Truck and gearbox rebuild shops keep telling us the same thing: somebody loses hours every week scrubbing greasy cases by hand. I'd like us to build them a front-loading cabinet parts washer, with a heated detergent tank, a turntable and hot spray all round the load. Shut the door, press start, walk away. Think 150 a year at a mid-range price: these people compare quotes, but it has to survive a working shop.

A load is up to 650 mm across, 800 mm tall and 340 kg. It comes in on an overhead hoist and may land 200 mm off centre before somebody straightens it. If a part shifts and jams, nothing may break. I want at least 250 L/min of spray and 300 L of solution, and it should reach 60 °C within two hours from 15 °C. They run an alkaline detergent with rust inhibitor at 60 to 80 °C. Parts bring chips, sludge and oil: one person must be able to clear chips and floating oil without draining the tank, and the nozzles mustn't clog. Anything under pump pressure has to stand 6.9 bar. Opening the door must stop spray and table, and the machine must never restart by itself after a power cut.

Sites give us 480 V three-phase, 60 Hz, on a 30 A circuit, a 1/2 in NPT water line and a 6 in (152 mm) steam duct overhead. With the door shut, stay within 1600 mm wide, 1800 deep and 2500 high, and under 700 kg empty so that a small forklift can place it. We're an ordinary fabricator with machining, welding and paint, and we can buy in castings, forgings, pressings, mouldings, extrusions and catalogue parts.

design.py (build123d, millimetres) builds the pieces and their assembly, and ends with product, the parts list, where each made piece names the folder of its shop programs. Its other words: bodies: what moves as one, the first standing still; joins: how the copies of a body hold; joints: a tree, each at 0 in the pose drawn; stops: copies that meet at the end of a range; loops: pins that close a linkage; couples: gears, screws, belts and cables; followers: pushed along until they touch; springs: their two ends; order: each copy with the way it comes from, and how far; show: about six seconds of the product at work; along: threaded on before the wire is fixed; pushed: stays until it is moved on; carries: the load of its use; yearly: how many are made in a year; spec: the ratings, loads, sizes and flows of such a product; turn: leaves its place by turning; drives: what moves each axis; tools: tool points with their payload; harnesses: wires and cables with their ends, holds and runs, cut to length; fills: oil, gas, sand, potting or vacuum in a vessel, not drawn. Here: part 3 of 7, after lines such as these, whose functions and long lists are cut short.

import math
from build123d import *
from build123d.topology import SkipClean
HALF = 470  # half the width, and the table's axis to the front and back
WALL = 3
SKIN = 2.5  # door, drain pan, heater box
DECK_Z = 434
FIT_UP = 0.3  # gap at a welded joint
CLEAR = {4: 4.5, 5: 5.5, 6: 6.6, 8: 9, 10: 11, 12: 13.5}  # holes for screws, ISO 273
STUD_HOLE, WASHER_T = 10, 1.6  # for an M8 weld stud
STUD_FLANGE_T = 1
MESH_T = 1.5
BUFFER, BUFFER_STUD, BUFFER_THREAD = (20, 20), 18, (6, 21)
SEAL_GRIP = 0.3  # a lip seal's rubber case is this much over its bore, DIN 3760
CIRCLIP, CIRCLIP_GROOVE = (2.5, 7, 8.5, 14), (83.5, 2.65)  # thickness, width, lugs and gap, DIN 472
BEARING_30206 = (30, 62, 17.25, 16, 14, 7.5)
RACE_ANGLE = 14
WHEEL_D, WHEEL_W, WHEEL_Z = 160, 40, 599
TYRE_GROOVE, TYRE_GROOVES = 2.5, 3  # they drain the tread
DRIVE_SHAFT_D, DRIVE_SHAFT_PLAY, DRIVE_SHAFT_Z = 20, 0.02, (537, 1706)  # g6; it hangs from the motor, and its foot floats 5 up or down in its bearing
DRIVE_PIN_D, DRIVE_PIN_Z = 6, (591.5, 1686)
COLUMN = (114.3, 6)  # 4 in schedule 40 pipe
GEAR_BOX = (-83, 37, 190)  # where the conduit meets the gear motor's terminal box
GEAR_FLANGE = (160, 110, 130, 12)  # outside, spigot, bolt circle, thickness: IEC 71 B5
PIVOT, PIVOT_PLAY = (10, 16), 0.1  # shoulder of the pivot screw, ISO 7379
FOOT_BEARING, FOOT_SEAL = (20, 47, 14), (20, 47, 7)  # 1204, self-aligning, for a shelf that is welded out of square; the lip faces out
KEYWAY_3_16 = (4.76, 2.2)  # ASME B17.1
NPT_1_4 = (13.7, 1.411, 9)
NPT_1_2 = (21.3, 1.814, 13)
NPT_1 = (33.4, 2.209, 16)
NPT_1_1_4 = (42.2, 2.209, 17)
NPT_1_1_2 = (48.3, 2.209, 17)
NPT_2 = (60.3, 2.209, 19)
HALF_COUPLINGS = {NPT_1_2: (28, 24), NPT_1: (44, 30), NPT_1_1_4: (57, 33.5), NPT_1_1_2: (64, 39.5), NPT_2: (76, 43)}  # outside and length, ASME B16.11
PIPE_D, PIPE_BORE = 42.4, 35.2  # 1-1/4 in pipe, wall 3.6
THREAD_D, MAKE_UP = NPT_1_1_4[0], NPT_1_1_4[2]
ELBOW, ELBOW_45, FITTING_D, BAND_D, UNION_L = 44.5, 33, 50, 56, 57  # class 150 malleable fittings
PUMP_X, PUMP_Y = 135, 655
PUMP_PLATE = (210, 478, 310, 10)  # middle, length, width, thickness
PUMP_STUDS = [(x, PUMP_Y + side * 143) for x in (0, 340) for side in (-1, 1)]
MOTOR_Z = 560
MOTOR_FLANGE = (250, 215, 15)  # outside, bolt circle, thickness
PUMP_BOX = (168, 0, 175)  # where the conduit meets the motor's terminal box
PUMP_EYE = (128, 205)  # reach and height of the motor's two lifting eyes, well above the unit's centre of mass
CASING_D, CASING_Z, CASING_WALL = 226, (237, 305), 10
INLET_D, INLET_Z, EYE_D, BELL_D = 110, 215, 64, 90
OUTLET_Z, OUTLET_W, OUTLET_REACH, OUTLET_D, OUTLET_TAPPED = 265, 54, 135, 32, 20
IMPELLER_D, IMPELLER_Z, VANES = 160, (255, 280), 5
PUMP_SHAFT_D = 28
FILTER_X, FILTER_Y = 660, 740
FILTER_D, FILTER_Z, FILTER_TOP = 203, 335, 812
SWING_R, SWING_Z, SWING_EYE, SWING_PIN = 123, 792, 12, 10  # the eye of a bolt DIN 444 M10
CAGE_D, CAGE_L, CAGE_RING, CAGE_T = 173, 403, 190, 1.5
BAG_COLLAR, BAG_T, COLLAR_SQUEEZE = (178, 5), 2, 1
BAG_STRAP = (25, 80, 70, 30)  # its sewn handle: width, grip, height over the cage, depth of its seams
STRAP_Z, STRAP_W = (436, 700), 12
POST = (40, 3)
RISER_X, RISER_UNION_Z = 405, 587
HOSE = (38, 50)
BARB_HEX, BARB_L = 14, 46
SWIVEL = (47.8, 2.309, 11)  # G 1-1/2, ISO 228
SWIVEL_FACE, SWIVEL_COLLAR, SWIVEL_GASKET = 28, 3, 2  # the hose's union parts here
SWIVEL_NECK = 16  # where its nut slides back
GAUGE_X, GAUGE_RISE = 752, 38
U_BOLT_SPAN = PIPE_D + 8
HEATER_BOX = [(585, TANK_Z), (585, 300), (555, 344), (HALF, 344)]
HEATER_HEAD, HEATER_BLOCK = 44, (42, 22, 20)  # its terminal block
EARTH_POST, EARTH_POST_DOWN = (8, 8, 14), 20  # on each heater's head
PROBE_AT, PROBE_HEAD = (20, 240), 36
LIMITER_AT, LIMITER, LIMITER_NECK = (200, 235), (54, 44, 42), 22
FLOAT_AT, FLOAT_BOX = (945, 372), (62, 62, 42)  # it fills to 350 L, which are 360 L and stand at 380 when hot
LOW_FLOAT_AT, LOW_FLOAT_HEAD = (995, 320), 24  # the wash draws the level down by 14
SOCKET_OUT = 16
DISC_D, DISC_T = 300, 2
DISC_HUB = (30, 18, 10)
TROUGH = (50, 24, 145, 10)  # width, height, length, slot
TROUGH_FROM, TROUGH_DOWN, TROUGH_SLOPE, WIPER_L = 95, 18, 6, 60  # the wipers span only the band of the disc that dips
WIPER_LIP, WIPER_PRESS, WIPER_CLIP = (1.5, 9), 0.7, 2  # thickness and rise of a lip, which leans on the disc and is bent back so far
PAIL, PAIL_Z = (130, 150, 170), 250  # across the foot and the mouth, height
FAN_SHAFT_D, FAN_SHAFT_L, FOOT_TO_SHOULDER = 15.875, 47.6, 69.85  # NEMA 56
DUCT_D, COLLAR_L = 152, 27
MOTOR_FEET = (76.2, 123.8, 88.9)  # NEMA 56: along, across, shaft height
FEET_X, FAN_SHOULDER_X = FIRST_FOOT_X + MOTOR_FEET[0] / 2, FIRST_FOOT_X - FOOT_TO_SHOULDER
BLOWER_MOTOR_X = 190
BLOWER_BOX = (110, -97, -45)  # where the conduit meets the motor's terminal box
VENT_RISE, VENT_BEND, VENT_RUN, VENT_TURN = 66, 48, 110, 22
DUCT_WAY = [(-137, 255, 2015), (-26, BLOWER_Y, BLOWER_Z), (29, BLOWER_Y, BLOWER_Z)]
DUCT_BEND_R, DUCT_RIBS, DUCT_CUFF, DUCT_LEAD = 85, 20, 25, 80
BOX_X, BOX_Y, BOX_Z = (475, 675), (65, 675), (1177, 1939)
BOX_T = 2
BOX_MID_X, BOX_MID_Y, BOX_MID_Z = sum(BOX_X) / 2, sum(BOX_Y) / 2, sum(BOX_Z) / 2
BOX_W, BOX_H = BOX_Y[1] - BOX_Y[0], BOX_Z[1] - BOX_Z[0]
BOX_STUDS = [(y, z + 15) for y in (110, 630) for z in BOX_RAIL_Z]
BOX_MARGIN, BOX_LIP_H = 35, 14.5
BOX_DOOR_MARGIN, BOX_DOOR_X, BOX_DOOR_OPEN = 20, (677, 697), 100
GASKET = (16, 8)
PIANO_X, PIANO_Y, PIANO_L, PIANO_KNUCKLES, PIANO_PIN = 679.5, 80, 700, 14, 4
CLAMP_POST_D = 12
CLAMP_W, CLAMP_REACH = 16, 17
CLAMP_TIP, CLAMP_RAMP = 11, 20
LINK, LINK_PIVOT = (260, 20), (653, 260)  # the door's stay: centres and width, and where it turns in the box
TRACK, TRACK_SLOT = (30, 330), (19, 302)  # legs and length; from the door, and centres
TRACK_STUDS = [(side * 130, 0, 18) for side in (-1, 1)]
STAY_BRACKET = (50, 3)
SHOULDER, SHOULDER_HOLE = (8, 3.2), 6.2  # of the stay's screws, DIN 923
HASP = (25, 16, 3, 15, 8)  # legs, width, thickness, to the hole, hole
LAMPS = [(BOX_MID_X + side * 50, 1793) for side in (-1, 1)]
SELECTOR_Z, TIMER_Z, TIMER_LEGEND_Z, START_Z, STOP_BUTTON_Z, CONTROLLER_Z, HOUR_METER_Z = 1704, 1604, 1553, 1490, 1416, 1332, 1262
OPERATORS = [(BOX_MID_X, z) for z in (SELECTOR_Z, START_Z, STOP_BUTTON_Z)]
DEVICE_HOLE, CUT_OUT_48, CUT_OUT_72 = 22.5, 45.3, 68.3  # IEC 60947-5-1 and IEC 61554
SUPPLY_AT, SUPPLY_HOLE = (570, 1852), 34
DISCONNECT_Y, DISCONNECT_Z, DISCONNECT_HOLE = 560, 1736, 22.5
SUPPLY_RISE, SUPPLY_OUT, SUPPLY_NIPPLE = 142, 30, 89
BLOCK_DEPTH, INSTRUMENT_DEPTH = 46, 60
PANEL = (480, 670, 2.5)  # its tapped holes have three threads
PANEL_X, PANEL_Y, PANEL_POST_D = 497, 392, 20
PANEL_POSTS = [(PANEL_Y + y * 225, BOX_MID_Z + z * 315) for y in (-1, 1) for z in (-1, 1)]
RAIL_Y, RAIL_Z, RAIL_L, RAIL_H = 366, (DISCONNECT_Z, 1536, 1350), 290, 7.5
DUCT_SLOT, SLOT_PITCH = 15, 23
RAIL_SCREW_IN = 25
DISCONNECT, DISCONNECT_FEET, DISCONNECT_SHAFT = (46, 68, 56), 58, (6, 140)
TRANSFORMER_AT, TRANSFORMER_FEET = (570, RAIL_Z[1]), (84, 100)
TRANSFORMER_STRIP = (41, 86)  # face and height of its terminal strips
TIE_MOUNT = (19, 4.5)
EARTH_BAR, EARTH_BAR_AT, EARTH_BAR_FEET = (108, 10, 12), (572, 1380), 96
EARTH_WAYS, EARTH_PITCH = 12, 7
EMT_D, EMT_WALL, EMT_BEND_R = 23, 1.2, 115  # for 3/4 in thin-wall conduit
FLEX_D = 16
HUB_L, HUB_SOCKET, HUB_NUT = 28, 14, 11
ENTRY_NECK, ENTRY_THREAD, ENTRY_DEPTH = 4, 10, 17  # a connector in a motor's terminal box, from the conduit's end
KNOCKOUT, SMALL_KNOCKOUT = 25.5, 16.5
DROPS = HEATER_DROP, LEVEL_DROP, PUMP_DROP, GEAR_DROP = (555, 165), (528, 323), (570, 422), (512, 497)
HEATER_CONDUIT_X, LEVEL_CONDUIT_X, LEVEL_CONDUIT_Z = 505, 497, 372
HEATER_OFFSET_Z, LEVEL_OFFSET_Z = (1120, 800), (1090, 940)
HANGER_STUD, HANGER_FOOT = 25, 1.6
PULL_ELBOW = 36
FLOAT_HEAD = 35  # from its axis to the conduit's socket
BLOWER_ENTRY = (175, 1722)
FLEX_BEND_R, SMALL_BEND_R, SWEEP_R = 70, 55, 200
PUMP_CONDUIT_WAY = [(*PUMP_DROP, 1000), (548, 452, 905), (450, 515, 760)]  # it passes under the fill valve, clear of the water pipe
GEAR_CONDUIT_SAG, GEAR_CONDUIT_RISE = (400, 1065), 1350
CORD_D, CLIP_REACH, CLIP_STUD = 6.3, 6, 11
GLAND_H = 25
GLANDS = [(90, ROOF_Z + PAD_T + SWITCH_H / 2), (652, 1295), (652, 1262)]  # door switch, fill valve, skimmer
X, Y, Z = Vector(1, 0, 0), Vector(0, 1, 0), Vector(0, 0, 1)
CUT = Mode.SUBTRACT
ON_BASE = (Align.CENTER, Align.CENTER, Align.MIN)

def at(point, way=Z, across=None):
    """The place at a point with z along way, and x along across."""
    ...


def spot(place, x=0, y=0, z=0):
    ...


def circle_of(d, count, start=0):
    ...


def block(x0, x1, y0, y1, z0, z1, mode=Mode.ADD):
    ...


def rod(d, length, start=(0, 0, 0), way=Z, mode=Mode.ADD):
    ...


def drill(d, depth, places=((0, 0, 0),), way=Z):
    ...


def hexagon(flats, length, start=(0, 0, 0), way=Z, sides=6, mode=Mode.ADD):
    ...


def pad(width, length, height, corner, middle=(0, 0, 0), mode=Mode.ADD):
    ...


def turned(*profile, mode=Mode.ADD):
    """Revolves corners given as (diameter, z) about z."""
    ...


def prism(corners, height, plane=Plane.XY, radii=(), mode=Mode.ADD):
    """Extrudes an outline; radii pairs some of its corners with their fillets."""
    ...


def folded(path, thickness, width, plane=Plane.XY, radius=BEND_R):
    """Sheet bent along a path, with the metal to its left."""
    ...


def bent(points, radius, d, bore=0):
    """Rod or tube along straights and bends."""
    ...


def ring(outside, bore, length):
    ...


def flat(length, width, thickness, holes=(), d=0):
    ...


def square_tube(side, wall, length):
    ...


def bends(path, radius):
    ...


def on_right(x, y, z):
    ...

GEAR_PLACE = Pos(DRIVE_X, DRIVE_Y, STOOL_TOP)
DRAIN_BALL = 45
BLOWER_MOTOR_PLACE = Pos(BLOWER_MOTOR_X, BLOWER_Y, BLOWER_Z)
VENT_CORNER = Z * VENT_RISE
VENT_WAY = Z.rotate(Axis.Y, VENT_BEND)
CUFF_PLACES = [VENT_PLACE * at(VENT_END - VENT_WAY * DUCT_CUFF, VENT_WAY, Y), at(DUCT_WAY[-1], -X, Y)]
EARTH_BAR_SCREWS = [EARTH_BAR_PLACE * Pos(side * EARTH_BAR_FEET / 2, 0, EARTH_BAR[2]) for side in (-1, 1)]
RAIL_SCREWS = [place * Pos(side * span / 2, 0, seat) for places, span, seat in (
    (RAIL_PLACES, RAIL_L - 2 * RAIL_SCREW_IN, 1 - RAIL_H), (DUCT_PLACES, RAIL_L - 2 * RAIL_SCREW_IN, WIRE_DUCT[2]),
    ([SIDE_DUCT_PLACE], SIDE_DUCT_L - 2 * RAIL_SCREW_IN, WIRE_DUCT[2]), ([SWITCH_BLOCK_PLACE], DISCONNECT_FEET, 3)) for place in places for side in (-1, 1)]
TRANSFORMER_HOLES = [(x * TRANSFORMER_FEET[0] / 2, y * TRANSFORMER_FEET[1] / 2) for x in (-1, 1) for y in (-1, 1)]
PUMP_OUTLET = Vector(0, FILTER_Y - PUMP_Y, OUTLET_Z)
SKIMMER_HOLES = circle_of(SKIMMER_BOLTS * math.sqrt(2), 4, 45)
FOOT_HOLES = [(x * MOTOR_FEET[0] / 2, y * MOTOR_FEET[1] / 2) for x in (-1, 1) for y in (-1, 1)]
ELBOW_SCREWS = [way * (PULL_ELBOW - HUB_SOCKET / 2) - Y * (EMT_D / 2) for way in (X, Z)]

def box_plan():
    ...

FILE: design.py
def make_box_wrap():
    with BuildPart() as wrap:
        folded(box_plan(), BOX_T, BOX_H - 2 * BOX_T, Plane.XY.offset(BOX_Z[0] + BOX_T), BOX_T)
        drill(DEVICE_HOLE, BOX_T, [(x, BOX_Y[0], z) for x, z in LAMPS + OPERATORS], Y)
        drill(SUPPLY_HOLE, BOX_T, [(SUPPLY_AT[0], BOX_Y[0], SUPPLY_AT[1])], Y)
        with BuildSketch(Plane.XZ.offset(-BOX_Y[0])):
            for z, side in ((TIMER_Z, CUT_OUT_72), (CONTROLLER_Z, CUT_OUT_48), (HOUR_METER_Z, CUT_OUT_48)):
                with Locations((BOX_MID_X, z)):
                    Rectangle(side, side)
        extrude(amount=-BOX_T, mode=CUT)
        drill(STUD_HOLE, BOX_T, [(BOX_X[0], y, z) for y, z in BOX_STUDS], X)
        drill(SMALL_KNOCKOUT, BOX_T, [(BOX_X[0], *place) for place in (BLOWER_ENTRY, *GLANDS)], X)
    return wrap.part


def make_box_top():
    with BuildPart() as top:
        prism(box_plan(), BOX_T, radii=bends(box_plan(), 2 * BOX_T))
    return top.part


def make_box_bottom():
    with BuildPart() as bottom:
        add(make_box_top())
        drill(KNOCKOUT, BOX_T, DROPS)
    return bottom.part


def make_box_face():
    with BuildPart() as face:
        with BuildSketch():
            Rectangle(BOX_W, BOX_H)
            RectangleRounded(BOX_W - 2 * BOX_MARGIN, BOX_H - 2 * BOX_MARGIN, BOX_T, mode=CUT)
        extrude(amount=BOX_T)
    return face.part


def make_box_lip():
    x, y = BOX_W / 2 - BOX_MARGIN + BOX_T, BOX_H / 2 - BOX_MARGIN + BOX_T
    with BuildPart() as lip:
        folded([(0, -y), (x, -y), (x, y), (0, y)], BOX_T, BOX_LIP_H, radius=BOX_T)
    return lip.part


def make_box_door():
    x, y, depth, relief = BOX_W / 2 - BOX_DOOR_MARGIN, BOX_H / 2 - BOX_DOOR_MARGIN, BOX_DOOR_X[1] - BOX_DOOR_X[0], 2 * BOX_T
    with BuildPart() as door:
        folded([(x, -depth), (x, 0), (-x, 0), (-x, -depth)], BOX_T, 2 * (y - relief), Plane.XZ.offset(relief - y), BOX_T)
        folded([(y, -depth), (y, 0), (-y, 0), (-y, -depth)], BOX_T, 2 * (x - relief), Plane.YZ.offset(relief - x), BOX_T)
        drill(DISCONNECT_HOLE, BOX_T, [(DISCONNECT_Y - BOX_MID_Y, DISCONNECT_Z - BOX_MID_Z)], -Z)
    return door.part


def make_box_gasket():
    width, height = BOX_W - 2 * BOX_MARGIN + BOX_T, BOX_H - 2 * BOX_MARGIN + BOX_T
    with BuildPart() as gasket:
        pad(width + GASKET[0], height + GASKET[0], GASKET[1], 8)
        pad(width - GASKET[0], height - GASKET[0], GASKET[1], 2, mode=CUT)
    return gasket.part


def make_clamp_post():
    return ring(CLAMP_POST_D, 6, BOX_DOOR_X[1] - BOX_X[1])


def make_door_clamp():
    tip = Vector(-CLAMP_REACH, 0) - X.rotate(Axis.Z, -CLAMP_RAMP) * CLAMP_TIP  # bent up, to ride onto the door
    with BuildPart() as clamp:
        folded([(tip.X, tip.Y), (-CLAMP_REACH, 0), (CLAMP_W / 2, 0)], SKIN, CLAMP_W, Plane.XZ.offset(-CLAMP_W / 2))
        fillet([edge for edge in clamp.edges() if abs(edge.length - SKIN) < 0.001], 4)
        drill(CLEAR[6], SKIN)
    return clamp.part


def make_stay_bracket():
    with BuildPart() as bracket:
        add(square_tube(*STAY_BRACKET, 2 * (BOX_X[1] - BOX_T - LINK_PIVOT[0])))
        drill(SHOULDER_HOLE, STAY_BRACKET[0], way=Y)
    return bracket.part


def make_stay_link():
    with BuildPart() as link:
        with BuildSketch():
            with Locations((LINK[0] / 2, 0)):
                SlotCenterToCenter(*LINK)
        extrude(amount=WALL)
        drill(SHOULDER[0] + FIT_UP, WALL)
        drill(SHOULDER_HOLE, WALL, [(LINK[0], 0)])
    return link.part


def make_stay_track():
    leg, length = TRACK
    with BuildPart() as track:
        folded([(0, leg), (0, 0), (leg, 0)], WALL, length, Plane.YZ.offset(-length / 2))
        with BuildSketch():
            with Locations((0, TRACK_SLOT[0])):
                SlotCenterToCenter(TRACK_SLOT[1], SHOULDER[0] + FIT_UP)
        extrude(amount=WALL, mode=CUT)
        drill(CLEAR[6], WALL, TRACK_STUDS, Y)
    return track.part


def make_hasp():
    leg, width, thickness, reach, hole = HASP
    with BuildPart() as hasp:
        block(-reach, leg - reach, -width / 2, width / 2, 0, thickness)
        block(-reach, thickness - reach, -width / 2, width / 2, 0, leg)
        drill(hole, thickness)
    return hasp.part


def make_panel_post():
    return ring(PANEL_POST_D, 6, PANEL_X - BOX_X[0] - BOX_T)


def make_back_panel():
    with BuildPart() as panel:
        pad(*PANEL, 6)
        drill(CLEAR[6], PANEL[2], [(y - PANEL_Y, z - BOX_MID_Z) for y, z in PANEL_POSTS])
        drill(4, PANEL[2], [(screw.position.Y - PANEL_Y, screw.position.Z - BOX_MID_Z) for screw in RAIL_SCREWS + EARTH_BAR_SCREWS])
        drill(5, PANEL[2], [(TRANSFORMER_AT[0] - PANEL_Y + x, TRANSFORMER_AT[1] - BOX_MID_Z + y) for x, y in TRANSFORMER_HOLES])
    return panel.part


def from_box(drop):
    return (*drop, BOX_Z[0] - HUB_L + HUB_SOCKET)


def offset_way(drop, x, offset_z, foot):
    return [from_box(drop), (*drop, offset_z[0]), (x, drop[1], offset_z[1]), (x, drop[1], foot)]


HEATER_WAY = offset_way(HEATER_DROP, HEATER_CONDUIT_X, HEATER_OFFSET_Z, HEATER_BOX[2][1] + HUB_L - HUB_SOCKET)
LEVEL_WAY = offset_way(LEVEL_DROP, LEVEL_CONDUIT_X, LEVEL_OFFSET_Z, LEVEL_CONDUIT_Z + PULL_ELBOW - HUB_SOCKET)


def rigid_conduit(way):
    with BuildPart() as conduit:
        bent(way, EMT_BEND_R, EMT_D, EMT_D - 2 * EMT_WALL)
    return conduit.part


def make_heater_conduit():
    return rigid_conduit(HEATER_WAY)


def make_level_conduit():
    return rigid_conduit(LEVEL_WAY)


def make_tank_conduit():
    return ring(EMT_D, EMT_D - 2 * EMT_WALL, FLOAT_AT[0] - FLOAT_HEAD - LEVEL_DROP[1] - PULL_ELBOW + HUB_SOCKET)


# Standard parts, to their catalogue sizes

HEXAGONS = {4: (7, 2.8, 3.2), 5: (8, 3.5, 4.7), 6: (10, 4, 5.2), 8: (13, 5.3, 6.8), 10: (16, 6.4, 8.4), 12: (18, 7.5, 10.8)}  # across flats, head, nut


def make_bolt(d, length):
    with BuildPart() as bolt:
        hexagon(*HEXAGONS[d][:2])
        rod(d, length, way=-Z)
    return bolt.part


def make_nut(d):
    with BuildPart() as nut:
        hexagon(HEXAGONS[d][0], HEXAGONS[d][2])
        drill(d, HEXAGONS[d][2])
    return nut.part


def make_nylon_nut():
    with BuildPart() as nut:
        add(make_nut(8))
        add(ring(12.2, 8, 9.2))
    return nut.part


def make_cap_screw(d, length):
    with BuildPart() as screw:
        rod(1.5 * d + 1, d)
        rod(d, length, way=-Z)
        hexagon(0.75 * d, 0.55 * d, (0, 0, d), -Z, mode=CUT)
    return screw.part


def make_button_screw(d, length):
    head, height, key = {4: (7.6, 2.2, 2.5), 5: (9.5, 2.75, 3), 6: (10.5, 3.3, 4)}[d]
    with BuildPart() as screw:
        turned((0, -length), (d, -length), (d, 0), (head, 0), (head, 0.15 * height), (0.85 * head, 0.55 * height), (0.5 * head, height), (0, height))
        hexagon(key, 0.6 * height, (0, 0, height), -Z, mode=CUT)
    return screw.part


def make_shoulder_screw():
    d, height = SHOULDER
    with BuildPart() as screw:
        turned((0, -9), (6, -9), (6, 0), (d, 0), (d, height), (13, height), (13, height + 2.5), (10, height + 3.1), (0, height + 3.1))
        block(-7, 7, -0.8, 0.8, height + 1.5, height + 4, CUT)
    return screw.part


def make_pin(d, length):
    with BuildPart() as pin:
        rod(d, length, way=-Z)
        chamfer(pin.edges().filter_by(GeomType.CIRCLE), 0.6)
    return pin.part


def make_weld_stud(d, length, flange):
    with BuildPart() as stud:
        rod(flange, STUD_FLANGE_T)
        rod(d, length)
    return stud.part


def make_pivot_screw():
    d, length = PIVOT
    with BuildPart() as screw:
        turned((0, -13), (8, -13), (8, -2.8), (6.25, -2.8), (6.25, 0), (d, 0), (d, length), (16, length), (16, length + 7), (0, length + 7))
        hexagon(5, 4.2, (0, 0, length + 7), -Z, mode=CUT)
    return screw.part


def make_half_coupling(thread, size=None):
    """Its mouth lies on z = 0."""
    outside, length = size or HALF_COUPLINGS[thread]
    with BuildPart() as coupling:
        rod(outside, length, way=-Z)
        chamfer(coupling.edges().sort_by(Axis.Z)[-1], 1)
        drill(thread[0], length, way=-Z)
    return coupling.part


def make_grommet(bore):
    with BuildPart() as grommet:
        turned((bore, -2), (bore + 11, -2), (bore + 11, 0), (bore + 6, 0), (bore + 6, WALL), (bore + 11, WALL), (bore + 11, WALL + 2), (bore, WALL + 2))
    return grommet.part


def roller_seat(size):
    """A roller's lean, the height of the apex that it shares with both races, and the distance from there to its middle."""
    bore, outside, total, width, _, roller = size
    pitch = (bore + outside) / 2
    lean = RACE_ANGLE * pitch / (pitch + roller)
    reach = pitch / 2 / math.sin(math.radians(lean))
    return lean, total - 0.53 * width - reach * math.cos(math.radians(lean)), reach


def make_bearing_cup(size):
    outside, width, apex = size[1], size[4], roller_seat(size)[1]
    small, large = (0.08 + 2 * (z - apex) * math.tan(math.radians(RACE_ANGLE)) for z in (0, width))
    with BuildPart() as cup:
        turned((small, 0), (outside - 2, 0), (outside, 1), (outside, width), (large, width))
    return cup.part


def make_bearing_cone(size):
    """The cone, and its rollers as the ring that they sweep."""
    bore, _, total, width, _, roller = size
    lean, apex, reach = roller_seat(size)
    taper, long = math.radians(RACE_ANGLE - lean), 0.68 * width
    low, high = total - 0.87 * width, total - 0.19 * width
    small, large = (0.1 + 2 * (z - apex) * math.tan(math.radians(lean) - taper) for z in (low, high))
    rollers = [(reach + end * long / 2, math.radians(lean) + side * taper) for end, side in ((-1, -1), (-1, 1), (1, 1), (1, -1))]
    with BuildPart() as cone:
        turned((bore, total - width), (small + 0.24 * roller, total - width), (small + 0.24 * roller, low), (small, low), (large, high),
               (large + 0.7 * roller, high), (large + 0.7 * roller, total), (bore + 2, total), (bore, total - 1))
        turned(*[(2 * far * math.sin(slope), apex + far * math.cos(slope)) for far, slope in rollers])
    return cone.part


def make_bearing_ring(outer):
    """A ball bearing's outer ring, or its inner ring with the band that the balls sweep."""
    bore, outside, width = FOOT_BEARING
    race = outside - 0.25 * (outside - bore)
    with BuildPart() as piece:
        if outer:
            turned((race, 0), (outside - 2, 0), (outside, 1), (outside, width - 1), (outside - 2, width), (race, width))
        else:
            rod(bore + (outside - bore) / 3, width)
            rod(race - 0.08, width - 2, (0, 0, 1))
            drill(bore, width)
    return piece.part


def make_bore_circlip():
    (thickness, width, lug, gap), radius = CIRCLIP, CIRCLIP_GROOVE[0] / 2
    eyes = [(math.sqrt((radius - lug / 2 - 0.5) ** 2 - ((gap + lug) / 2) ** 2), side * (gap + lug) / 2) for side in (-1, 1)]
    with BuildPart() as clip:
        rod(2 * radius, thickness)
        drill(2 * radius - 1.5 * width, thickness, [(width / 4, 0)])
        for eye in eyes:
            rod(lug, thickness, (*eye, 0))
        block(0, radius, -gap / 2 - 0.5, gap / 2 + 0.5, 0, thickness, CUT)
        drill(3, thickness, eyes)
    return clip.part


def make_shaft_seal(shaft, bore, width):
    """Its closed back lies on z = 0."""
    outside = bore + SEAL_GRIP
    with BuildPart() as seal:
        turned((shaft + 3, 0), (outside, 0), (outside, width), (outside - 4, width), (outside - 4, 2), (shaft + 6, 2), (shaft + 5, width - 1), (shaft + 2, width - 1), (shaft, width - 2.5), (shaft, width - 3.5))
    return seal.part


def make_v_ring():
    d, stretch, squeeze = DRIVE_SHAFT_D, 0.8, 0.6
    with BuildPart() as seal:
        turned((d + 7, -squeeze), (d + 9, -squeeze), (d + 4, 2.2), (d + 8, 2.6), (d + 8, 6), (d - stretch, 6), (d - stretch, 2.2))
    return seal.part


def make_spindle_nut():
    with BuildPart() as nut:
        add(ring(45, BEARING_30206[0], 9))
        with PolarLocations(22.5, 4):
            Box(4, 5, 18, mode=CUT)
    return nut.part


def make_grease_nipple():
    with BuildPart() as nipple:
        turned((0, -5.5), (6, -5.5), (6, 0), (4.5, 3), (4.5, 6), (6.5, 7.5), (4, 10), (0, 10))
        hexagon(7, 3)
    return nipple.part


def make_drive_wheel():
    with BuildPart() as wheel:
        turned((DRIVE_SHAFT_D, -14.5), (40, -14.5), (40, 14), (WHEEL_D - 40, 14), (WHEEL_D - 36, 0), (WHEEL_D - 24, 0), (WHEEL_D - 24, WHEEL_W), (WHEEL_D - 36, WHEEL_W),
               (WHEEL_D - 40, WHEEL_W - 14), (40, WHEEL_W - 14), (40, WHEEL_W), (DRIVE_SHAFT_D, WHEEL_W))
        drill(DRIVE_PIN_D, 40, [(0, -20, DRIVE_PIN_Z[0] - WHEEL_Z)], Y)
        drill(20, WHEEL_W, circle_of(80, 6))
    return wheel.part


def make_drive_tyre():
    groove = ring(WHEEL_D, WHEEL_D - 8, TYRE_GROOVE)
    with BuildPart() as tyre:
        rod(WHEEL_D, WHEEL_W)
        fillet(tyre.edges().filter_by(GeomType.CIRCLE), 3)
        drill(WHEEL_D - 24, WHEEL_W)
        with Locations(*[(0, 0, WHEEL_W * k / (TYRE_GROOVES + 1) - TYRE_GROOVE / 2) for k in range(1, TYRE_GROOVES + 1)]):
            add(groove, mode=CUT)
    return tyre.part


def socket_for(d, floor, way, neck):
    """A conduit's socket, with the gland nut that grips it."""
    rod(d + 7, HUB_SOCKET + neck, Vector(floor) - way * neck, way)
    hexagon(d + 8, HUB_NUT, Vector(floor) + way * (HUB_SOCKET - HUB_NUT - 1), way)
    drill(d, HUB_SOCKET, [floor], way)


def keyed_shaft(d, length, key, proud):
    with BuildPart() as shaft:
        rod(d, length + 30, (0, 0, -length))
        block(0, d / 2 + proud, -key / 2, key / 2, 3 - length, -7)
    return shaft.part


def cooling(circle, fins, low, high, cowl, top):
    """An upright motor's fins, and the air slots in its fan cowl."""
    with Locations((0, 0, low)):
        with PolarLocations(circle / 2, fins):
            Box(18, 3, high - low + 1, align=ON_BASE)
    with Locations((0, 0, top)):
        with PolarLocations(0.32 * cowl, fins // 2):
            Box(0.26 * cowl, 6, 6, mode=CUT)


def terminal_lid(place, width, height):
    with Locations(place):
        Box(width, height, 3, align=ON_BASE)
        with GridLocations(width - 12, height - 12, 2, 2):
            Cylinder(3.5, 5, align=ON_BASE)


def make_gear_motor():
    outside, spigot, circle, _ = GEAR_FLANGE
    with BuildPart() as motor:
        turned((0, -3.5), (spigot, -3.5), (spigot, 0), (outside, 0), (outside, 10), (100, 10), (100, 42), (148, 52), (148, 112), (116, 120), (116, 232), (140, 232),
               (140, 272), (128, 286), (100, 290), (0, 290))
        cooling(114, 24, 124, 232, 100, 290)
        pad(46, 66, 78, 6, (GEAR_BOX[0], 0, GEAR_BOX[2] - 36))
        terminal_lid(at((GEAR_BOX[0] - 23, 0, GEAR_BOX[2] + 3), -X, Y), 54, 72)
        drill(25, ENTRY_DEPTH, [GEAR_BOX], -Y)
        drill(10, 10, circle_of(circle, 4, 45))
        drill(DRIVE_SHAFT_D + 0.1, 34, [(0, 0, -3.5)])
    return motor.part


def make_gear_motor_shaft():
    return keyed_shaft(DRIVE_SHAFT_D, 40, 6, 2.5)


def make_pump_motor():
    outside, circle, _ = MOTOR_FLANGE
    reach, height = PUMP_BOX[0] - ENTRY_NECK, PUMP_BOX[2]
    with BuildPart() as motor:
        turned((0, 0), (outside, 0), (outside, 13), (180, 13), (180, 45), (188, 50), (188, 240), (220, 240), (220, 310), (190, 332), (0, 332))
        cooling(200, 28, 55, 240, 190, 332)
        pad(73, 112, 112, 8, (reach - 39.5, 0, height - 56))
        terminal_lid(on_right(reach - 3, 0, height), 96, 104)
        for x, y in circle_of(circle, 4, 45):
            hexagon(*HEXAGONS[12][:2], (x, y, 13))
        with BuildSketch(Plane.YZ):
            with Locations((0, PUMP_EYE[1])):
                SlotCenterToCenter(2 * PUMP_EYE[0], 45)
                with GridLocations(2 * PUMP_EYE[0], 1, 2, 1):
                    Circle(12.5, mode=CUT)
        extrude(amount=6, both=True)
        drill(25, ENTRY_DEPTH, [PUMP_BOX], -X)
        drill(PUMP_SHAFT_D + 0.1, 30.5)
    return motor.part

def make_pump_body():
    (middle, length, width, thickness), (low, high), (flange, _, seat) = PUMP_PLATE, CASING_Z, MOTOR_FLANGE
    room, floor, ceiling = CASING_D - 2 * CASING_WALL, low + CASING_WALL, high - 2 * CASING_WALL
    with BuildPart() as body:
        turned((0, INLET_Z), (INLET_D, INLET_Z), (INLET_D, low), (room, low), (CASING_D, floor), (CASING_D, high), (COLUMN[0], high),
               (COLUMN[0], MOTOR_Z - seat), (flange, MOTOR_Z - seat), (flange, MOTOR_Z), (0, MOTOR_Z))
        pad(length, width, thickness, 10, (middle - PUMP_X, 0, DECK_Z))
        rod(OUTLET_W, OUTLET_REACH, PUMP_OUTLET, X)
        turned((0, INLET_Z + 2), (BELL_D, INLET_Z + 2), (EYE_D, floor), (room, floor), (room, ceiling), (0, ceiling), mode=CUT)
        drill(7, 2, [place.position + Z * INLET_Z for place in HexLocations(4.5, 11, 11).local_locations if place.position.length < BELL_D / 2 - 4])  # strainer
        drill(OUTLET_D, OUTLET_REACH, [PUMP_OUTLET], X)
        drill(THREAD_D, OUTLET_TAPPED, [PUMP_OUTLET + X * OUTLET_REACH], -X)  # 1-1/4 NPT
        drill(PUMP_SHAFT_D + FIT_UP, MOTOR_Z, [(0, 0, ceiling)])
        drill(COLUMN[0] - 2 * COLUMN[1], MOTOR_Z - seat - high, [(0, 0, high)])
        drill(20, COLUMN[0], [(-COLUMN[0] / 2, 0, high + 30)], X)  # it has no seal: leakage falls back into the tank
        drill(PIPE_D + 6, thickness, [(RISER_X - PUMP_X, FILTER_Y - PUMP_Y, DECK_Z)])
        drill(CLEAR[10], thickness, [(x - PUMP_X, y - PUMP_Y, DECK_Z) for x, y in PUMP_STUDS])
    return body.part


def make_pump_rotor():
    low, high = IMPELLER_Z
    with BuildPart() as rotor:
        rod(PUMP_SHAFT_D, MOTOR_Z + 30 - low, (0, 0, low))
        rod(IMPELLER_D, 8, (0, 0, high), -Z)
        with Locations((0, 0, low)):
            with PolarLocations((EYE_D + IMPELLER_D) / 4 - 2, VANES):
                Box((IMPELLER_D - EYE_D) / 2, 6, high - low, rotation=(0, 0, 55), align=ON_BASE)
    return rotor.part


def make_blower_motor():
    feet = FEET_X - BLOWER_MOTOR_X
    with BuildPart() as motor:
        rod(142, 218, way=X)
        fillet(motor.edges().filter_by(GeomType.CIRCLE), 14)
        for x in (22, 196):  # seams of the end shields
            rod(145, 4, (x, 0, 0), X)
        rod(50, BLOWER_MOTOR_X - FAN_SHOULDER_X, way=-X)
        block(feet - 45, feet + 45, -35, 35, 55, MOTOR_FEET[2])
        pad(105, 160, 4, 8, (feet, 0, MOTOR_FEET[2] - 4))
        drill(8.7, 4, [(feet + x, y, MOTOR_FEET[2]) for x, y in FOOT_HOLES], -Z)
        pad(64, 62, 74, 12, (BLOWER_BOX[0] - 16, -88, BLOWER_BOX[2] + 4))
        rod(52, 56, (8, -84, 4), X)
        drill(20, ENTRY_DEPTH, [BLOWER_BOX])
        drill(FAN_SHAFT_D + 0.1, 30.5, [(FAN_SHOULDER_X - BLOWER_MOTOR_X, 0, 0)], X)
    return motor.part


def make_blower_motor_shaft():
    return keyed_shaft(FAN_SHAFT_D, FAN_SHAFT_L, KEYWAY_3_16[0], 2)


def make_skimmer_motor():
    with BuildPart() as motor:
        pad(70, 70, 42, 6)
        rod(68, 100)
        drill(5, 12, SKIMMER_HOLES)
        drill(DISC_HUB[2] + 0.1, 20.5)
    return motor.part


def make_buffer():
    with BuildPart() as buffer:
        rod(*BUFFER)
        rod(6, BUFFER_STUD, way=-Z)
    return buffer.part


def threaded_mouths(reach, *ways):
    for way in ways:
        rod(BAND_D, 10, way * reach, -way)
    for way in ways:
        drill(THREAD_D, MAKE_UP + 1, [way * reach], -way)


def make_elbow(turn=90, reach=ELBOW):
    way = Z.rotate(Axis.Y, 180 - turn)
    with BuildPart() as elbow:
        bent([Z * reach, (0, 0, 0), way * reach], FITTING_D / 2 + 1, FITTING_D, PIPE_BORE)
        threaded_mouths(reach, Z, way)
    return elbow.part


def make_weld_elbow(outside, bore, bend):
    """It starts on z = 0 toward -z, and ends toward +x."""
    with BuildPart() as elbow:
        with BuildSketch():
            Circle(outside / 2)
            Circle(bore / 2, mode=CUT)
        revolve(axis=Axis((bend, 0, 0), -Y), revolution_arc=90)
    return elbow.part


def make_tee():
    with BuildPart() as tee:
        rod(FITTING_D + 1, 2 * ELBOW, -Z * ELBOW)
        rod(FITTING_D, ELBOW, way=X)
        threaded_mouths(ELBOW, Z, -Z, X)
        drill(PIPE_BORE + 1, 2 * ELBOW, [-Z * ELBOW])
        drill(PIPE_BORE, ELBOW, way=X)
    return tee.part


def make_union():
    with BuildPart() as union:
        hexagon(FITTING_D + 2, UNION_L, (0, 0, -UNION_L / 2), sides=8)
        hexagon(70, 22, (0, 0, -11), sides=8)
        drill(PIPE_BORE, UNION_L, [(0, 0, -UNION_L / 2)])
        for way in (Z, -Z):
            drill(THREAD_D, MAKE_UP + 1, [way * (UNION_L / 2)], -way)
    return union.part


def make_pipe_cap():
    with BuildPart() as cap:
        turned((THREAD_D, 0), (BAND_D - 2, 0), (BAND_D - 2, 8), (FITTING_D, 9), (FITTING_D, 24), (FITTING_D - 10, 29), (0, 29), (0, 24), (THREAD_D, 24))
    return cap.part


def make_plug(thread):
    with BuildPart() as plug:
        rod(thread[0], thread[2] + 7, (0, 0, -thread[2]))
        hexagon(round(0.58 * thread[0]), 22, sides=4)
    return plug.part


def male_end(thread, flats, height):
    """A pipe thread below z = 0, and a hexagon that ends at height."""
    rod(thread[0], thread[2] + 3, (0, 0, -thread[2]))
    hexagon(flats, height - 3, (0, 0, 3))


def barbs(start):
    rod(HOSE[0], start + BARB_L)
    with Locations(*[(0, 0, start + 6 + 10 * k) for k in range(4)]):
        Cone(HOSE[0] / 2 + 0.8, HOSE[0] / 2, 10, align=ON_BASE)
    drill(32, 100, [(0, 0, -MAKE_UP)])


def make_hose_barb():
    with BuildPart() as barb:
        male_end(NPT_1_1_4, 46, BARB_HEX)
        barbs(BARB_HEX)
    return barb.part


def make_swivel_adapter():
    with BuildPart() as adapter:
        male_end(NPT_1_1_4, 50, BARB_HEX)
        rod(SWIVEL[0], SWIVEL_FACE - BARB_HEX, (0, 0, BARB_HEX))
        drill(32, 100, [(0, 0, -MAKE_UP)])
    return adapter.part


def make_hose_tail():
    with BuildPart() as tail:
        rod(44, SWIVEL_COLLAR)
        barbs(SWIVEL_NECK)
    return tail.part


def make_swivel_nut():
    mouth = -SWIVEL_GASKET - SWIVEL[2]
    with BuildPart() as nut:
        hexagon(54, SWIVEL_COLLAR + 2.5 - mouth, (0, 0, mouth))
        drill(SWIVEL[0], SWIVEL_COLLAR - mouth, [(0, 0, mouth)])
        drill(HOSE[0] + 2, 10)
    return nut.part


def make_hose_clamp(d):
    with BuildPart() as clamp:
        rod(d + 1.2, STRAP_W)
        rod(8, 18, (d / 2 + 4.2, -9, STRAP_W / 2), Y)
        drill(d, STRAP_W)
    return clamp.part


def make_reducing_bush():
    with BuildPart() as bush:
        male_end(NPT_1_1_4, 46, BARB_HEX)
        drill(NPT_1_4[0], 40, [(0, 0, -MAKE_UP)])
    return bush.part


def make_gauge_elbow():
    leg = GAUGE_X - FILTER_X - ELBOW - BARB_HEX + NPT_1_4[2]
    with BuildPart() as elbow:
        bent([(-leg, 0, 0), (0, 0, 0), (0, 0, GAUGE_RISE)], 14, NPT_1_4[0], 8)
        hexagon(19, 18, (0, 0, GAUGE_RISE), -Z)
        drill(8, 18, [(0, 0, GAUGE_RISE)], -Z)
        drill(NPT_1_4[0], 12, [(0, 0, GAUGE_RISE)], -Z)
    return elbow.part


def make_gauge():
    with BuildPart() as gauge:
        rod(63, 28, (-10, 0, 44), X)
        fillet(gauge.edges().filter_by(GeomType.CIRCLE), 2)
        male_end(NPT_1_4, 15, 16)
        drill(56, 2, [(18, 0, 44)], -X)
        with Locations(at((16, 0, 44), X, -Y - Z)):
            Box(24, 1.5, 1, align=(Align.MIN, Align.CENTER, Align.MIN))
            with PolarLocations(25, 11, 0, -270, endpoint=True):
                Box(4, 0.8, 0.6, mode=CUT)
    return gauge.part


def make_nozzle(notch):
    """The narrower its notch, the wider its fan."""
    with BuildPart() as nozzle:
        rod(NPT_1_4[0], NPT_1_4[2], way=-Z)
        hexagon(14.3, 8)
        rod(12, 15)
        turned((0, -9), (7, -9), (7, 9), (3.6, 12), (3.6, 15), (0, 15), mode=CUT)
        prism([(0, 12.2), (notch / 2, 15), (-notch / 2, 15)], 14, Plane.YZ.offset(-7), mode=CUT)
    return nozzle.part


def make_u_bolt():
    half = U_BOLT_SPAN / 2
    with BuildPart() as bolt:
        with BuildSketch(Plane.XZ):
            with Locations((-half, 0)):
                Circle(4)
        revolve(axis=Axis.Z, revolution_arc=180)
        for x in (-half, half):
            rod(8, 40, (x, 0, 0), Y)
    return bolt.part


def make_swing_bolt():
    with BuildPart() as bolt:
        rod(20, SWING_EYE, (0, -SWING_EYE / 2, 0), Y)
        rod(10, 75)
        drill(SWING_PIN + 0.2, SWING_EYE, [(0, -SWING_EYE / 2, 0)], Y)
    return bolt.part


def make_eye_nut():
    with BuildPart() as nut:
        turned((0, 0), (24, 0), (24, 5), (18, 8), (17, 28), (0, 28))
        with Locations(at((0, 0, 41), X)):
            Torus(15, 4.5)
        drill(10, 20)
    return nut.part


def make_o_ring(bore, cord):
    with BuildPart() as seal:
        Torus((bore + cord) / 2, cord / 2)
    return seal.part


def make_filter_bag():
    outside, floor, (collar, top), (width, grip, height, seam) = CAGE_D - 2 * CAGE_T - 1, -CAGE_L - WALL, BAG_COLLAR, BAG_STRAP
    root = (outside - BAG_T) / 2
    with BuildPart() as bag:
        folded([(root, -seam), (grip / 2, height), (-grip / 2, height), (-root, -seam)], BAG_T, width, Plane.YZ.offset(-width / 2), 20)
        turned((0, floor), (outside, floor), (outside, 0), (collar, 0), (collar, top), (outside - 2 * BAG_T, top), (outside - 2 * BAG_T, floor + BAG_T), (0, floor + BAG_T))
    return bag.part


def make_filter_strap():
    corner, radius, half = 2 * POST[1], FILTER_D / 2, POST[0] / 2
    centre = Vector(half - corner, radius + POST[0] - corner)
    way = centre.normalized().rotate(Axis.Z, -math.degrees(math.acos((radius - corner) / centre.length)))
    with BuildPart() as strap:
        for band, mode in ((0.8, Mode.ADD), (0, CUT)):
            leaves, meets, top = way * (radius + band), centre + way * (corner + band), centre + Y * (corner + band)
            with BuildSketch():
                with BuildLine():
                    ThreePointArc((0, -radius - band), (radius + band, 0), leaves)
                    Line(leaves, meets)
                    RadiusArc(meets, top, -corner - band)
                    Line(top, (0, top.Y))
                    mirror(about=Plane.YZ)
                make_face()
            extrude(amount=STRAP_W / 2, both=True, mode=mode)
        with PolarLocations(radius + 5.5, 1, -55):
            Box(10, 30, STRAP_W + 4)
    return strap.part


def make_heater():
    with BuildPart() as heater:
        male_end(NPT_2, 65, 20)
        rod(58, HEATER_HEAD)
        pad(*HEATER_BLOCK, 2, (0, 0, HEATER_HEAD))
        pad(*EARTH_POST, 1, (0, -EARTH_POST_DOWN, HEATER_HEAD))
        drill(6, 4, [(x, 0, HEATER_HEAD + HEATER_BLOCK[2]) for x in spread(HEATER_BLOCK[0], 3)], -Z)
        for x in (-15, 0, 15):
            half = 20 if x == 0 else 12
            bent([(x, -half, 0), (x, -half, -660), (x, half, -660), (x, half, 0)], half - 1, 8)
    return heater.part


def make_probe():
    with BuildPart() as probe:
        male_end(NPT_1_2, 24, 12)
        rod(6, 150, way=-Z)
        rod(12, PROBE_HEAD)
    return probe.part


def make_limiter():
    width, height, depth = LIMITER
    with BuildPart() as limiter:
        male_end(NPT_1_2, 24, LIMITER_NECK)
        rod(8, 150, way=-Z)
        pad(width, height, depth, 3, (0, 0, LIMITER_NECK))
        rod(8, 4, (0, 0, LIMITER_NECK + depth))  # reset
    return limiter.part


def make_float_switch():
    rise, out = LEVEL_CONDUIT_Z - FLOAT_AT[1], LEVEL_CONDUIT_X - HALF - SOCKET_OUT
    with BuildPart() as switch:
        rod(NPT_1[0], NPT_1[2] + 1, (0, 0, -NPT_1[2]))
        pad(*FLOAT_BOX, 8, (0, 0, 1))
        socket_for(EMT_D, (-FLOAT_HEAD, rise, out), -X, 5)
        drill(16, ENTRY_DEPTH, [(0, -FLOAT_BOX[1] / 2, FLOAT_BOX[2] / 2)], Y)
        rod(10, 60, way=-Z)
        rod(25, 60, (0, 0, -55), -Z)
    return switch.part


def make_low_float():
    with BuildPart() as switch:
        male_end(NPT_1_2, 24, 12)
        rod(12, LOW_FLOAT_HEAD)
        rod(8, 50, way=-Z)
        rod(17, 50, (0, 0, -45), -Z)
    return switch.part


def make_fill_valve():
    with BuildPart() as valve:
        male_end(NPT_1_2, 27, 86)
        rod(36, 20, (0, 0, 55), X)
        rod(28, 50, (0, 0, 55), X)  # coil
        drill(13, 50, [(0, 0, -NPT_1_2[2])])
        drill(NPT_1_2[0], 15, [(0, 0, 86)], -Z)
    return valve.part


def make_drain_valve():
    with BuildPart() as valve:
        male_end(NPT_1_1_2, 55, 95)
        with Locations((0, 0, DRAIN_BALL)):
            Sphere(36)
        rod(24, 44, (0, 0, DRAIN_BALL), X)
        with Locations((0, 0, DRAIN_BALL)):
            Sphere(29.1, mode=CUT)
        drill(38, 120, [(0, 0, -NPT_1_1_2[2])])
        drill(NPT_1_1_2[0], 19, [(0, 0, 95)], -Z)
        drill(12.1, 44, [(0, 0, DRAIN_BALL)], X)
    return valve.part


def make_drain_lever():
    with BuildPart() as lever:
        Sphere(29)
        rod(12, 50, way=X)
        drill(38, 60, [(0, -30, 0)], Y)
        block(45, 48, -12, 140, -10, 10)
    return lever.part


def make_wiper():
    """A clip on the edge of the trough's slot, and a thin lip that rises against the disc's motion."""
    (lip, rise), edge, top, tip = WIPER_LIP, TROUGH[3] / 2, MESH_T + WIPER_CLIP, DISC_T / 2 - WIPER_PRESS
    with BuildPart() as wiper:
        block(-WIPER_L / 2, WIPER_L / 2, edge - WIPER_CLIP, TROUGH[3], -WIPER_CLIP, top)
        block(-WIPER_L / 2, WIPER_L / 2, edge, TROUGH[3], 0, MESH_T, CUT)
        prism([(edge, top), (edge + 1.5 * lip, top), (tip + lip, top + rise), (tip, top + rise)], WIPER_L, Plane.YZ.offset(-WIPER_L / 2))
    return wiper.part


def make_oil_pail():
    foot, mouth, height = PAIL
    with BuildPart() as pail:
        turned((0, 0), (foot - 14, 0), (foot - 14, -4), (foot - 10, -4), (foot - 10, 0), (foot, 0), (mouth, height - 8), (mouth + 8, height - 8), (mouth + 8, height),
               (mouth - 3, height), (foot - 4, 2), (0, 2))
    return pail.part


def make_vent_elbow():
    with BuildPart() as elbow:
        for d, mode in ((DUCT_D, Mode.ADD), (DUCT_D - 2, CUT)):
            with Locations(at(VENT_CORNER, Y, -X)):
                Sphere(d / 2 + 0.5, mode=mode)
            rod(d, VENT_RISE, mode=mode)
            rod(d, VENT_RUN, VENT_CORNER, VENT_WAY, mode)
        block(-DUCT_D, DUCT_D, -DUCT_D, DUCT_D, -DUCT_D, 0, CUT)
    return elbow.part


def make_exhaust_hose():
    path = FilletPolyline(CUFF_PLACES[0].position, spot(CUFF_PLACES[0], z=DUCT_LEAD), *DUCT_WAY, radius=DUCT_BEND_R).wire()
    cuff, steps = DUCT_CUFF + 4, 2 * DUCT_RIBS
    stations = [(0, 0), *((cuff + (path.length - 2 * cuff) * k / steps, 4 * (k % 2)) for k in range(steps + 1)), (path.length, 0)]
    planes, seam = [], Y
    for along, _ in stations:
        way = path.tangent_at(along / path.length)
        seam = (seam - way * seam.dot(way)).normalized()
        planes.append(Plane(path.position_at(along / path.length), seam, way))
    with BuildPart() as hose:
        for wall, mode in ((1.5, Mode.ADD), (0, CUT)):
            add(Solid.make_loft([Wire.make_circle(DUCT_D / 2 + wall + rib, plane) for plane, (_, rib) in zip(planes, stations)], ruled=True), mode=mode)
    return hose.part


def make_conduit_hub(d, thread):
    with BuildPart() as hub:
        rod(d + 7, HUB_L)
        hexagon(d + 8, HUB_NUT, (0, 0, HUB_L - HUB_NUT - 1))
        drill(d - 3, HUB_L)
        drill(thread, 12)
        drill(d, HUB_SOCKET, [(0, 0, HUB_L)], -Z)
    return hub.part


def make_motor_connector(d, thread):
    with BuildPart() as connector:
        socket_for(d, (0, 0, 0), Z, ENTRY_NECK)
        rod(thread, ENTRY_THREAD, (0, 0, -ENTRY_NECK), -Z)
        drill(d - 3, ENTRY_NECK + ENTRY_THREAD, way=-Z)
    return connector.part


def make_chase_nipple(thread):
    with BuildPart() as nipple:
        hexagon(thread + 5, 4)
        rod(thread, 12, way=-Z)
        drill(thread - 5, 16, [(0, 0, -12)])
    return nipple.part


def make_pull_elbow():
    with BuildPart() as elbow:
        rod(44, 34, (2, -17, 2), Y)
        fillet(elbow.edges().filter_by(GeomType.CIRCLE), 5)
        for way in (X, Z):
            rod(EMT_D + 8, PULL_ELBOW, way=way)
        for way in (X, Z):
            drill(EMT_D, HUB_SOCKET, [way * PULL_ELBOW], -way)
            drill(EMT_D - 3, PULL_ELBOW, way=way)
        drill(32, 24, [(0, -12, 0)], Y)
        drill(5, 10, [place + Y for place in ELBOW_SCREWS], -Y)
    return elbow.part


def make_loop_clip(d, reach, stud, width):
    """One strip round the cord or conduit; both its ends lie under the nut."""
    strip, half, slit, reach = HANGER_FOOT / 2, width / 2, 0.05, reach - STUD_FLANGE_T
    with BuildPart() as clip:
        rod(d + 2 * (strip - slit), width, (0, 0, -half))
        for side, mode in ((strip, Mode.ADD), (slit, CUT)):
            block(strip - side - reach, 0, -side, side, -half, half, mode)
            block(strip - side - reach, strip + side - reach, -stud - 6, side, -half, half, mode)
        drill(d, width, [(0, 0, -half)])
        drill(6.4, HANGER_FOOT, [(-reach, -stud, 0)], X)
    return clip.part


def make_gland(d):
    with BuildPart() as gland:
        turned((d - 5, -8), (d, -8), (d, 7), (d + 3, 7), (d + 3, GLAND_H - 6), (d - 2, GLAND_H), (CORD_D, GLAND_H), (CORD_D, 10), (d - 5, 7))
        hexagon(d + 3, 3.5)
        hexagon(d + 3.2, 10, (0, 0, 7))
        drill(CORD_D, GLAND_H)
        drill(d - 5, 7)
    return gland.part


def make_locknut(d):
    with BuildPart() as nut:
        hexagon(d + 6, 5)
        drill(d, 5)
    return nut.part


def make_tie_mount():
    side, height = TIE_MOUNT
    with BuildPart() as mount:
        pad(side, side, 1.5, 2)
        pad(8, 8, height, 1)
        block(-2.5, 2.5, -4, 4, 1.5, height - 1.2, CUT)
    return mount.part


def flexible_conduit(points, d, radius):
    with BuildPart() as conduit:
        bent(points, radius, d, d - 3)
    return conduit.part


PUMP_SOCKET = Vector(PUMP_X, PUMP_Y, MOTOR_Z) + PUMP_BOX
BLOWER_SOCKET, GEAR_SOCKET = spot(BLOWER_MOTOR_PLACE, *BLOWER_BOX), spot(GEAR_PLACE, *GEAR_BOX)
BLOWER_HUB = Vector(BOX_X[0] - HUB_L + HUB_SOCKET, *BLOWER_ENTRY)
PUMP_WAY = [from_box(PUMP_DROP), *PUMP_CONDUIT_WAY, PUMP_SOCKET + X * 85, PUMP_SOCKET]
BLOWER_WAY = [BLOWER_HUB, BLOWER_HUB - X * 95, BLOWER_SOCKET - Z * 30, BLOWER_SOCKET]
GEAR_SLOPE = [Vector(GEAR_CONDUIT_SAG[0], GEAR_DROP[1], GEAR_CONDUIT_SAG[1]), Vector(GEAR_SOCKET.X, GEAR_DROP[1], GEAR_CONDUIT_RISE)]
GEAR_WAY = [from_box(GEAR_DROP), (*GEAR_DROP, GEAR_CONDUIT_SAG[1]), *GEAR_SLOPE, (GEAR_SOCKET.X, GEAR_DROP[1], GEAR_SOCKET.Z), GEAR_SOCKET]


def make_pump_conduit():
    return flexible_conduit(PUMP_WAY, EMT_D, (SWEEP_R, SWEEP_R, FLEX_BEND_R, FLEX_BEND_R))


def make_blower_conduit():
    return flexible_conduit(BLOWER_WAY, FLEX_D, SMALL_BEND_R)


def make_gear_conduit():
    return flexible_conduit(GEAR_WAY, EMT_D, FLEX_BEND_R)


def make_supply_body():
    with BuildPart() as body:
        pad(46, 138, 44, 20, (0, 40, 8))
        rod(44, 8)
        rod(44, 44, (0, SUPPLY_RISE, SUPPLY_OUT), -Y)
        pad(42, 134, 3, 19, (0, 40, 52))  # cover
        for y in (-18, 98):
            rod(8, 2.5, (0, y, 55))
        drill(NPT_1[0], 40)
        drill(NPT_1[0], 18, [(0, SUPPLY_RISE, SUPPLY_OUT)], -Y)
        drill(26, SUPPLY_RISE, [(0, 0, SUPPLY_OUT)], Y)
        pad(36, 110, 30, 16, (0, 36, 18), CUT)
    return body.part


def make_piano_leaf(moving):
    pitch = PIANO_L / PIANO_KNUCKLES
    with BuildPart() as leaf:
        block(*((0, 13, 3, 5) if moving else (-4.5, -2.5, -14, 0)), 0, PIANO_L)
        for k in range(PIANO_KNUCKLES):
            if k % 2 == moving:
                rod(8, pitch, (0, 0, k * pitch))
        drill(10.4, pitch + 0.4, [(0, 0, k * pitch - 0.2) for k in range(PIANO_KNUCKLES) if k % 2 != moving])
        drill(PIANO_PIN + 0.1 * moving, PIANO_L)
    return leaf.part


def make_legend_plate():
    with BuildPart() as plate:
        pad(46, 48, 1, 2, (0, 2, 0))
        drill(DEVICE_HOLE, 1)
    return plate.part


def make_operator():
    with BuildPart() as operator:
        turned((0, -16), (22, -16), (22, 1), (34, 1), (34, 8), (30, 16), (22.2, 16), (22.2, 4), (0, 4))
    return operator.part


def make_lit_bezel():
    with BuildPart() as bezel:
        turned((0, -16), (22, -16), (22, 1), (32, 1), (32, 12), (26, 14), (26, 22), (22.2, 22), (22.2, 4), (0, 4))
    return bezel.part


def make_lit_button():
    with BuildPart() as button:
        turned((0, 9), (22, 9), (22, 28), (20, 29), (11, 29), (10, 26), (0, 26))
    return button.part


def make_device_block():
    with BuildPart() as device:
        pad(32, 42, -BLOCK_DEPTH, 3)
        drill(22, 15, way=-Z)
    return device.part


def make_start_button():
    with BuildPart() as button:
        turned((0, 9), (22, 9), (22, 22), (19, 24), (0, 24))
    return button.part


def make_stop_button():
    with BuildPart() as button:
        turned((0, 9), (22, 9), (22, 24), (40, 26), (40, 33), (32, 37), (20, 38), (18, 36), (0, 36))
    return button.part


def make_selector_knob():
    with BuildPart() as knob:
        rod(22, 14, (0, 0, 4.1))
        pad(8, 26, 14, 3, (0, 0, 17))
    return knob.part


def make_instrument(side):
    with BuildPart() as instrument:
        pad(side, side, 10, 2)
        pad(side - 3 - (side > 48), side - 3 - (side > 48), -INSTRUMENT_DEPTH, 1)
        if side > 48:
            drill(8.1, 8, [(0, 0, 2)])
            with Locations((0, 0, 10)):
                with PolarLocations(32, 13, 240, -300, endpoint=True):
                    Box(4, 0.8, 0.8, mode=CUT)
        else:
            block(-18, 18, -6, 14, 9, 10, CUT)
    return instrument.part


def make_timer_dial():
    with BuildPart() as dial:
        turned((0, 2.1), (8, 2.1), (8, 10.2), (58, 10.2), (56, 16), (36, 17), (33, 28), (0, 28))
        block(-0.5, 0.5, 4, 28, 27.5, 28, CUT)
    return dial.part


def make_panel_clip(side):
    with BuildPart() as clip:
        pad(side + 10, side + 10, -14, 2)
        pad(side, side, -14, 1, mode=CUT)
    return clip.part


def make_disconnect_plate():
    with BuildPart() as plate:
        pad(72, 72, 14, 5)
        rod(22, 15, way=-Z)
        drill(50.2, 8, [(0, 0, 6)])
        drill(16.2, 21, [(0, 0, 6)], -Z)
    return plate.part


def make_disconnect_handle():
    with BuildPart() as handle:
        rod(50, 11, (0, 0, 6.1))
        pad(16, 68, 20, 5, (0, 0, 15))
        rod(16, 22, (0, 0, -15))
        pad(DISCONNECT_SHAFT[0] + 0.8, DISCONNECT_SHAFT[0] + 0.8, 12, 0.2, (0, 0, -15), CUT)  # takes the shaft as the door shuts
    return handle.part


def make_disconnect():
    width, height, depth = DISCONNECT
    with BuildPart() as switch:
        add(flat(DISCONNECT_FEET + 10, 20, 3, [(side * DISCONNECT_FEET / 2, 0) for side in (-1, 1)], CLEAR[4]))
        switchgear_case(width, height, depth, 0, (3, 3))
        drill(14.2, 12, [(0, 0, depth)], -Z)
    return switch.part


def make_disconnect_shaft():
    side, length = DISCONNECT_SHAFT
    with BuildPart() as shaft:
        rod(14, 16, (0, 0, -11.9))
        pad(side, side, length, 0.3, (0, 0, -5))
    return shaft.part


def make_transformer():
    face, height = TRANSFORMER_STRIP
    with BuildPart() as transformer:
        pad(TRANSFORMER_FEET[0] + 16, TRANSFORMER_FEET[1] + 14, 2, 4)
        pad(108, 52, 92, 1)  # core
        pad(70, 88, 54, 12, (0, 0, 20))  # windings
        for side in (-1, 1):
            pad(60, 16, 26, 1, (0, side * (face - 8), height - 13))
            drill(6, 5, [(x, side * (face - 6), height + 13) for x in (-10, 10)], -Z)
        drill(5.8, 2, TRANSFORMER_HOLES)
    return transformer.part


def make_earth_bar():
    length, width, height = EARTH_BAR
    with BuildPart() as bar:
        add(flat(length, width, height, [(side * EARTH_BAR_FEET / 2, 0) for side in (-1, 1)], CLEAR[4]))
        for x in spread(EARTH_WAYS * EARTH_PITCH, EARTH_WAYS):
            rod(6, 3, (x, 0, height))
    return bar.part


def make_din_rail():
    half = [(13.5, -RAIL_H), (13.5, -1), (17.5, -1), (17.5, 0), (12.5, 0), (12.5, 1 - RAIL_H)]  # 35 x 7.5, IEC 60715
    with BuildPart() as rail:
        prism(half + [(-y, z) for y, z in half[::-1]], RAIL_L, Plane.YZ.offset(-RAIL_L / 2))
        drill(CLEAR[4], RAIL_H, [(side * (RAIL_L / 2 - RAIL_SCREW_IN), 0) for side in (-1, 1)], -Z)
    return rail.part


def duct_slots(length):
    return spread(length - length % SLOT_PITCH, length // SLOT_PITCH)
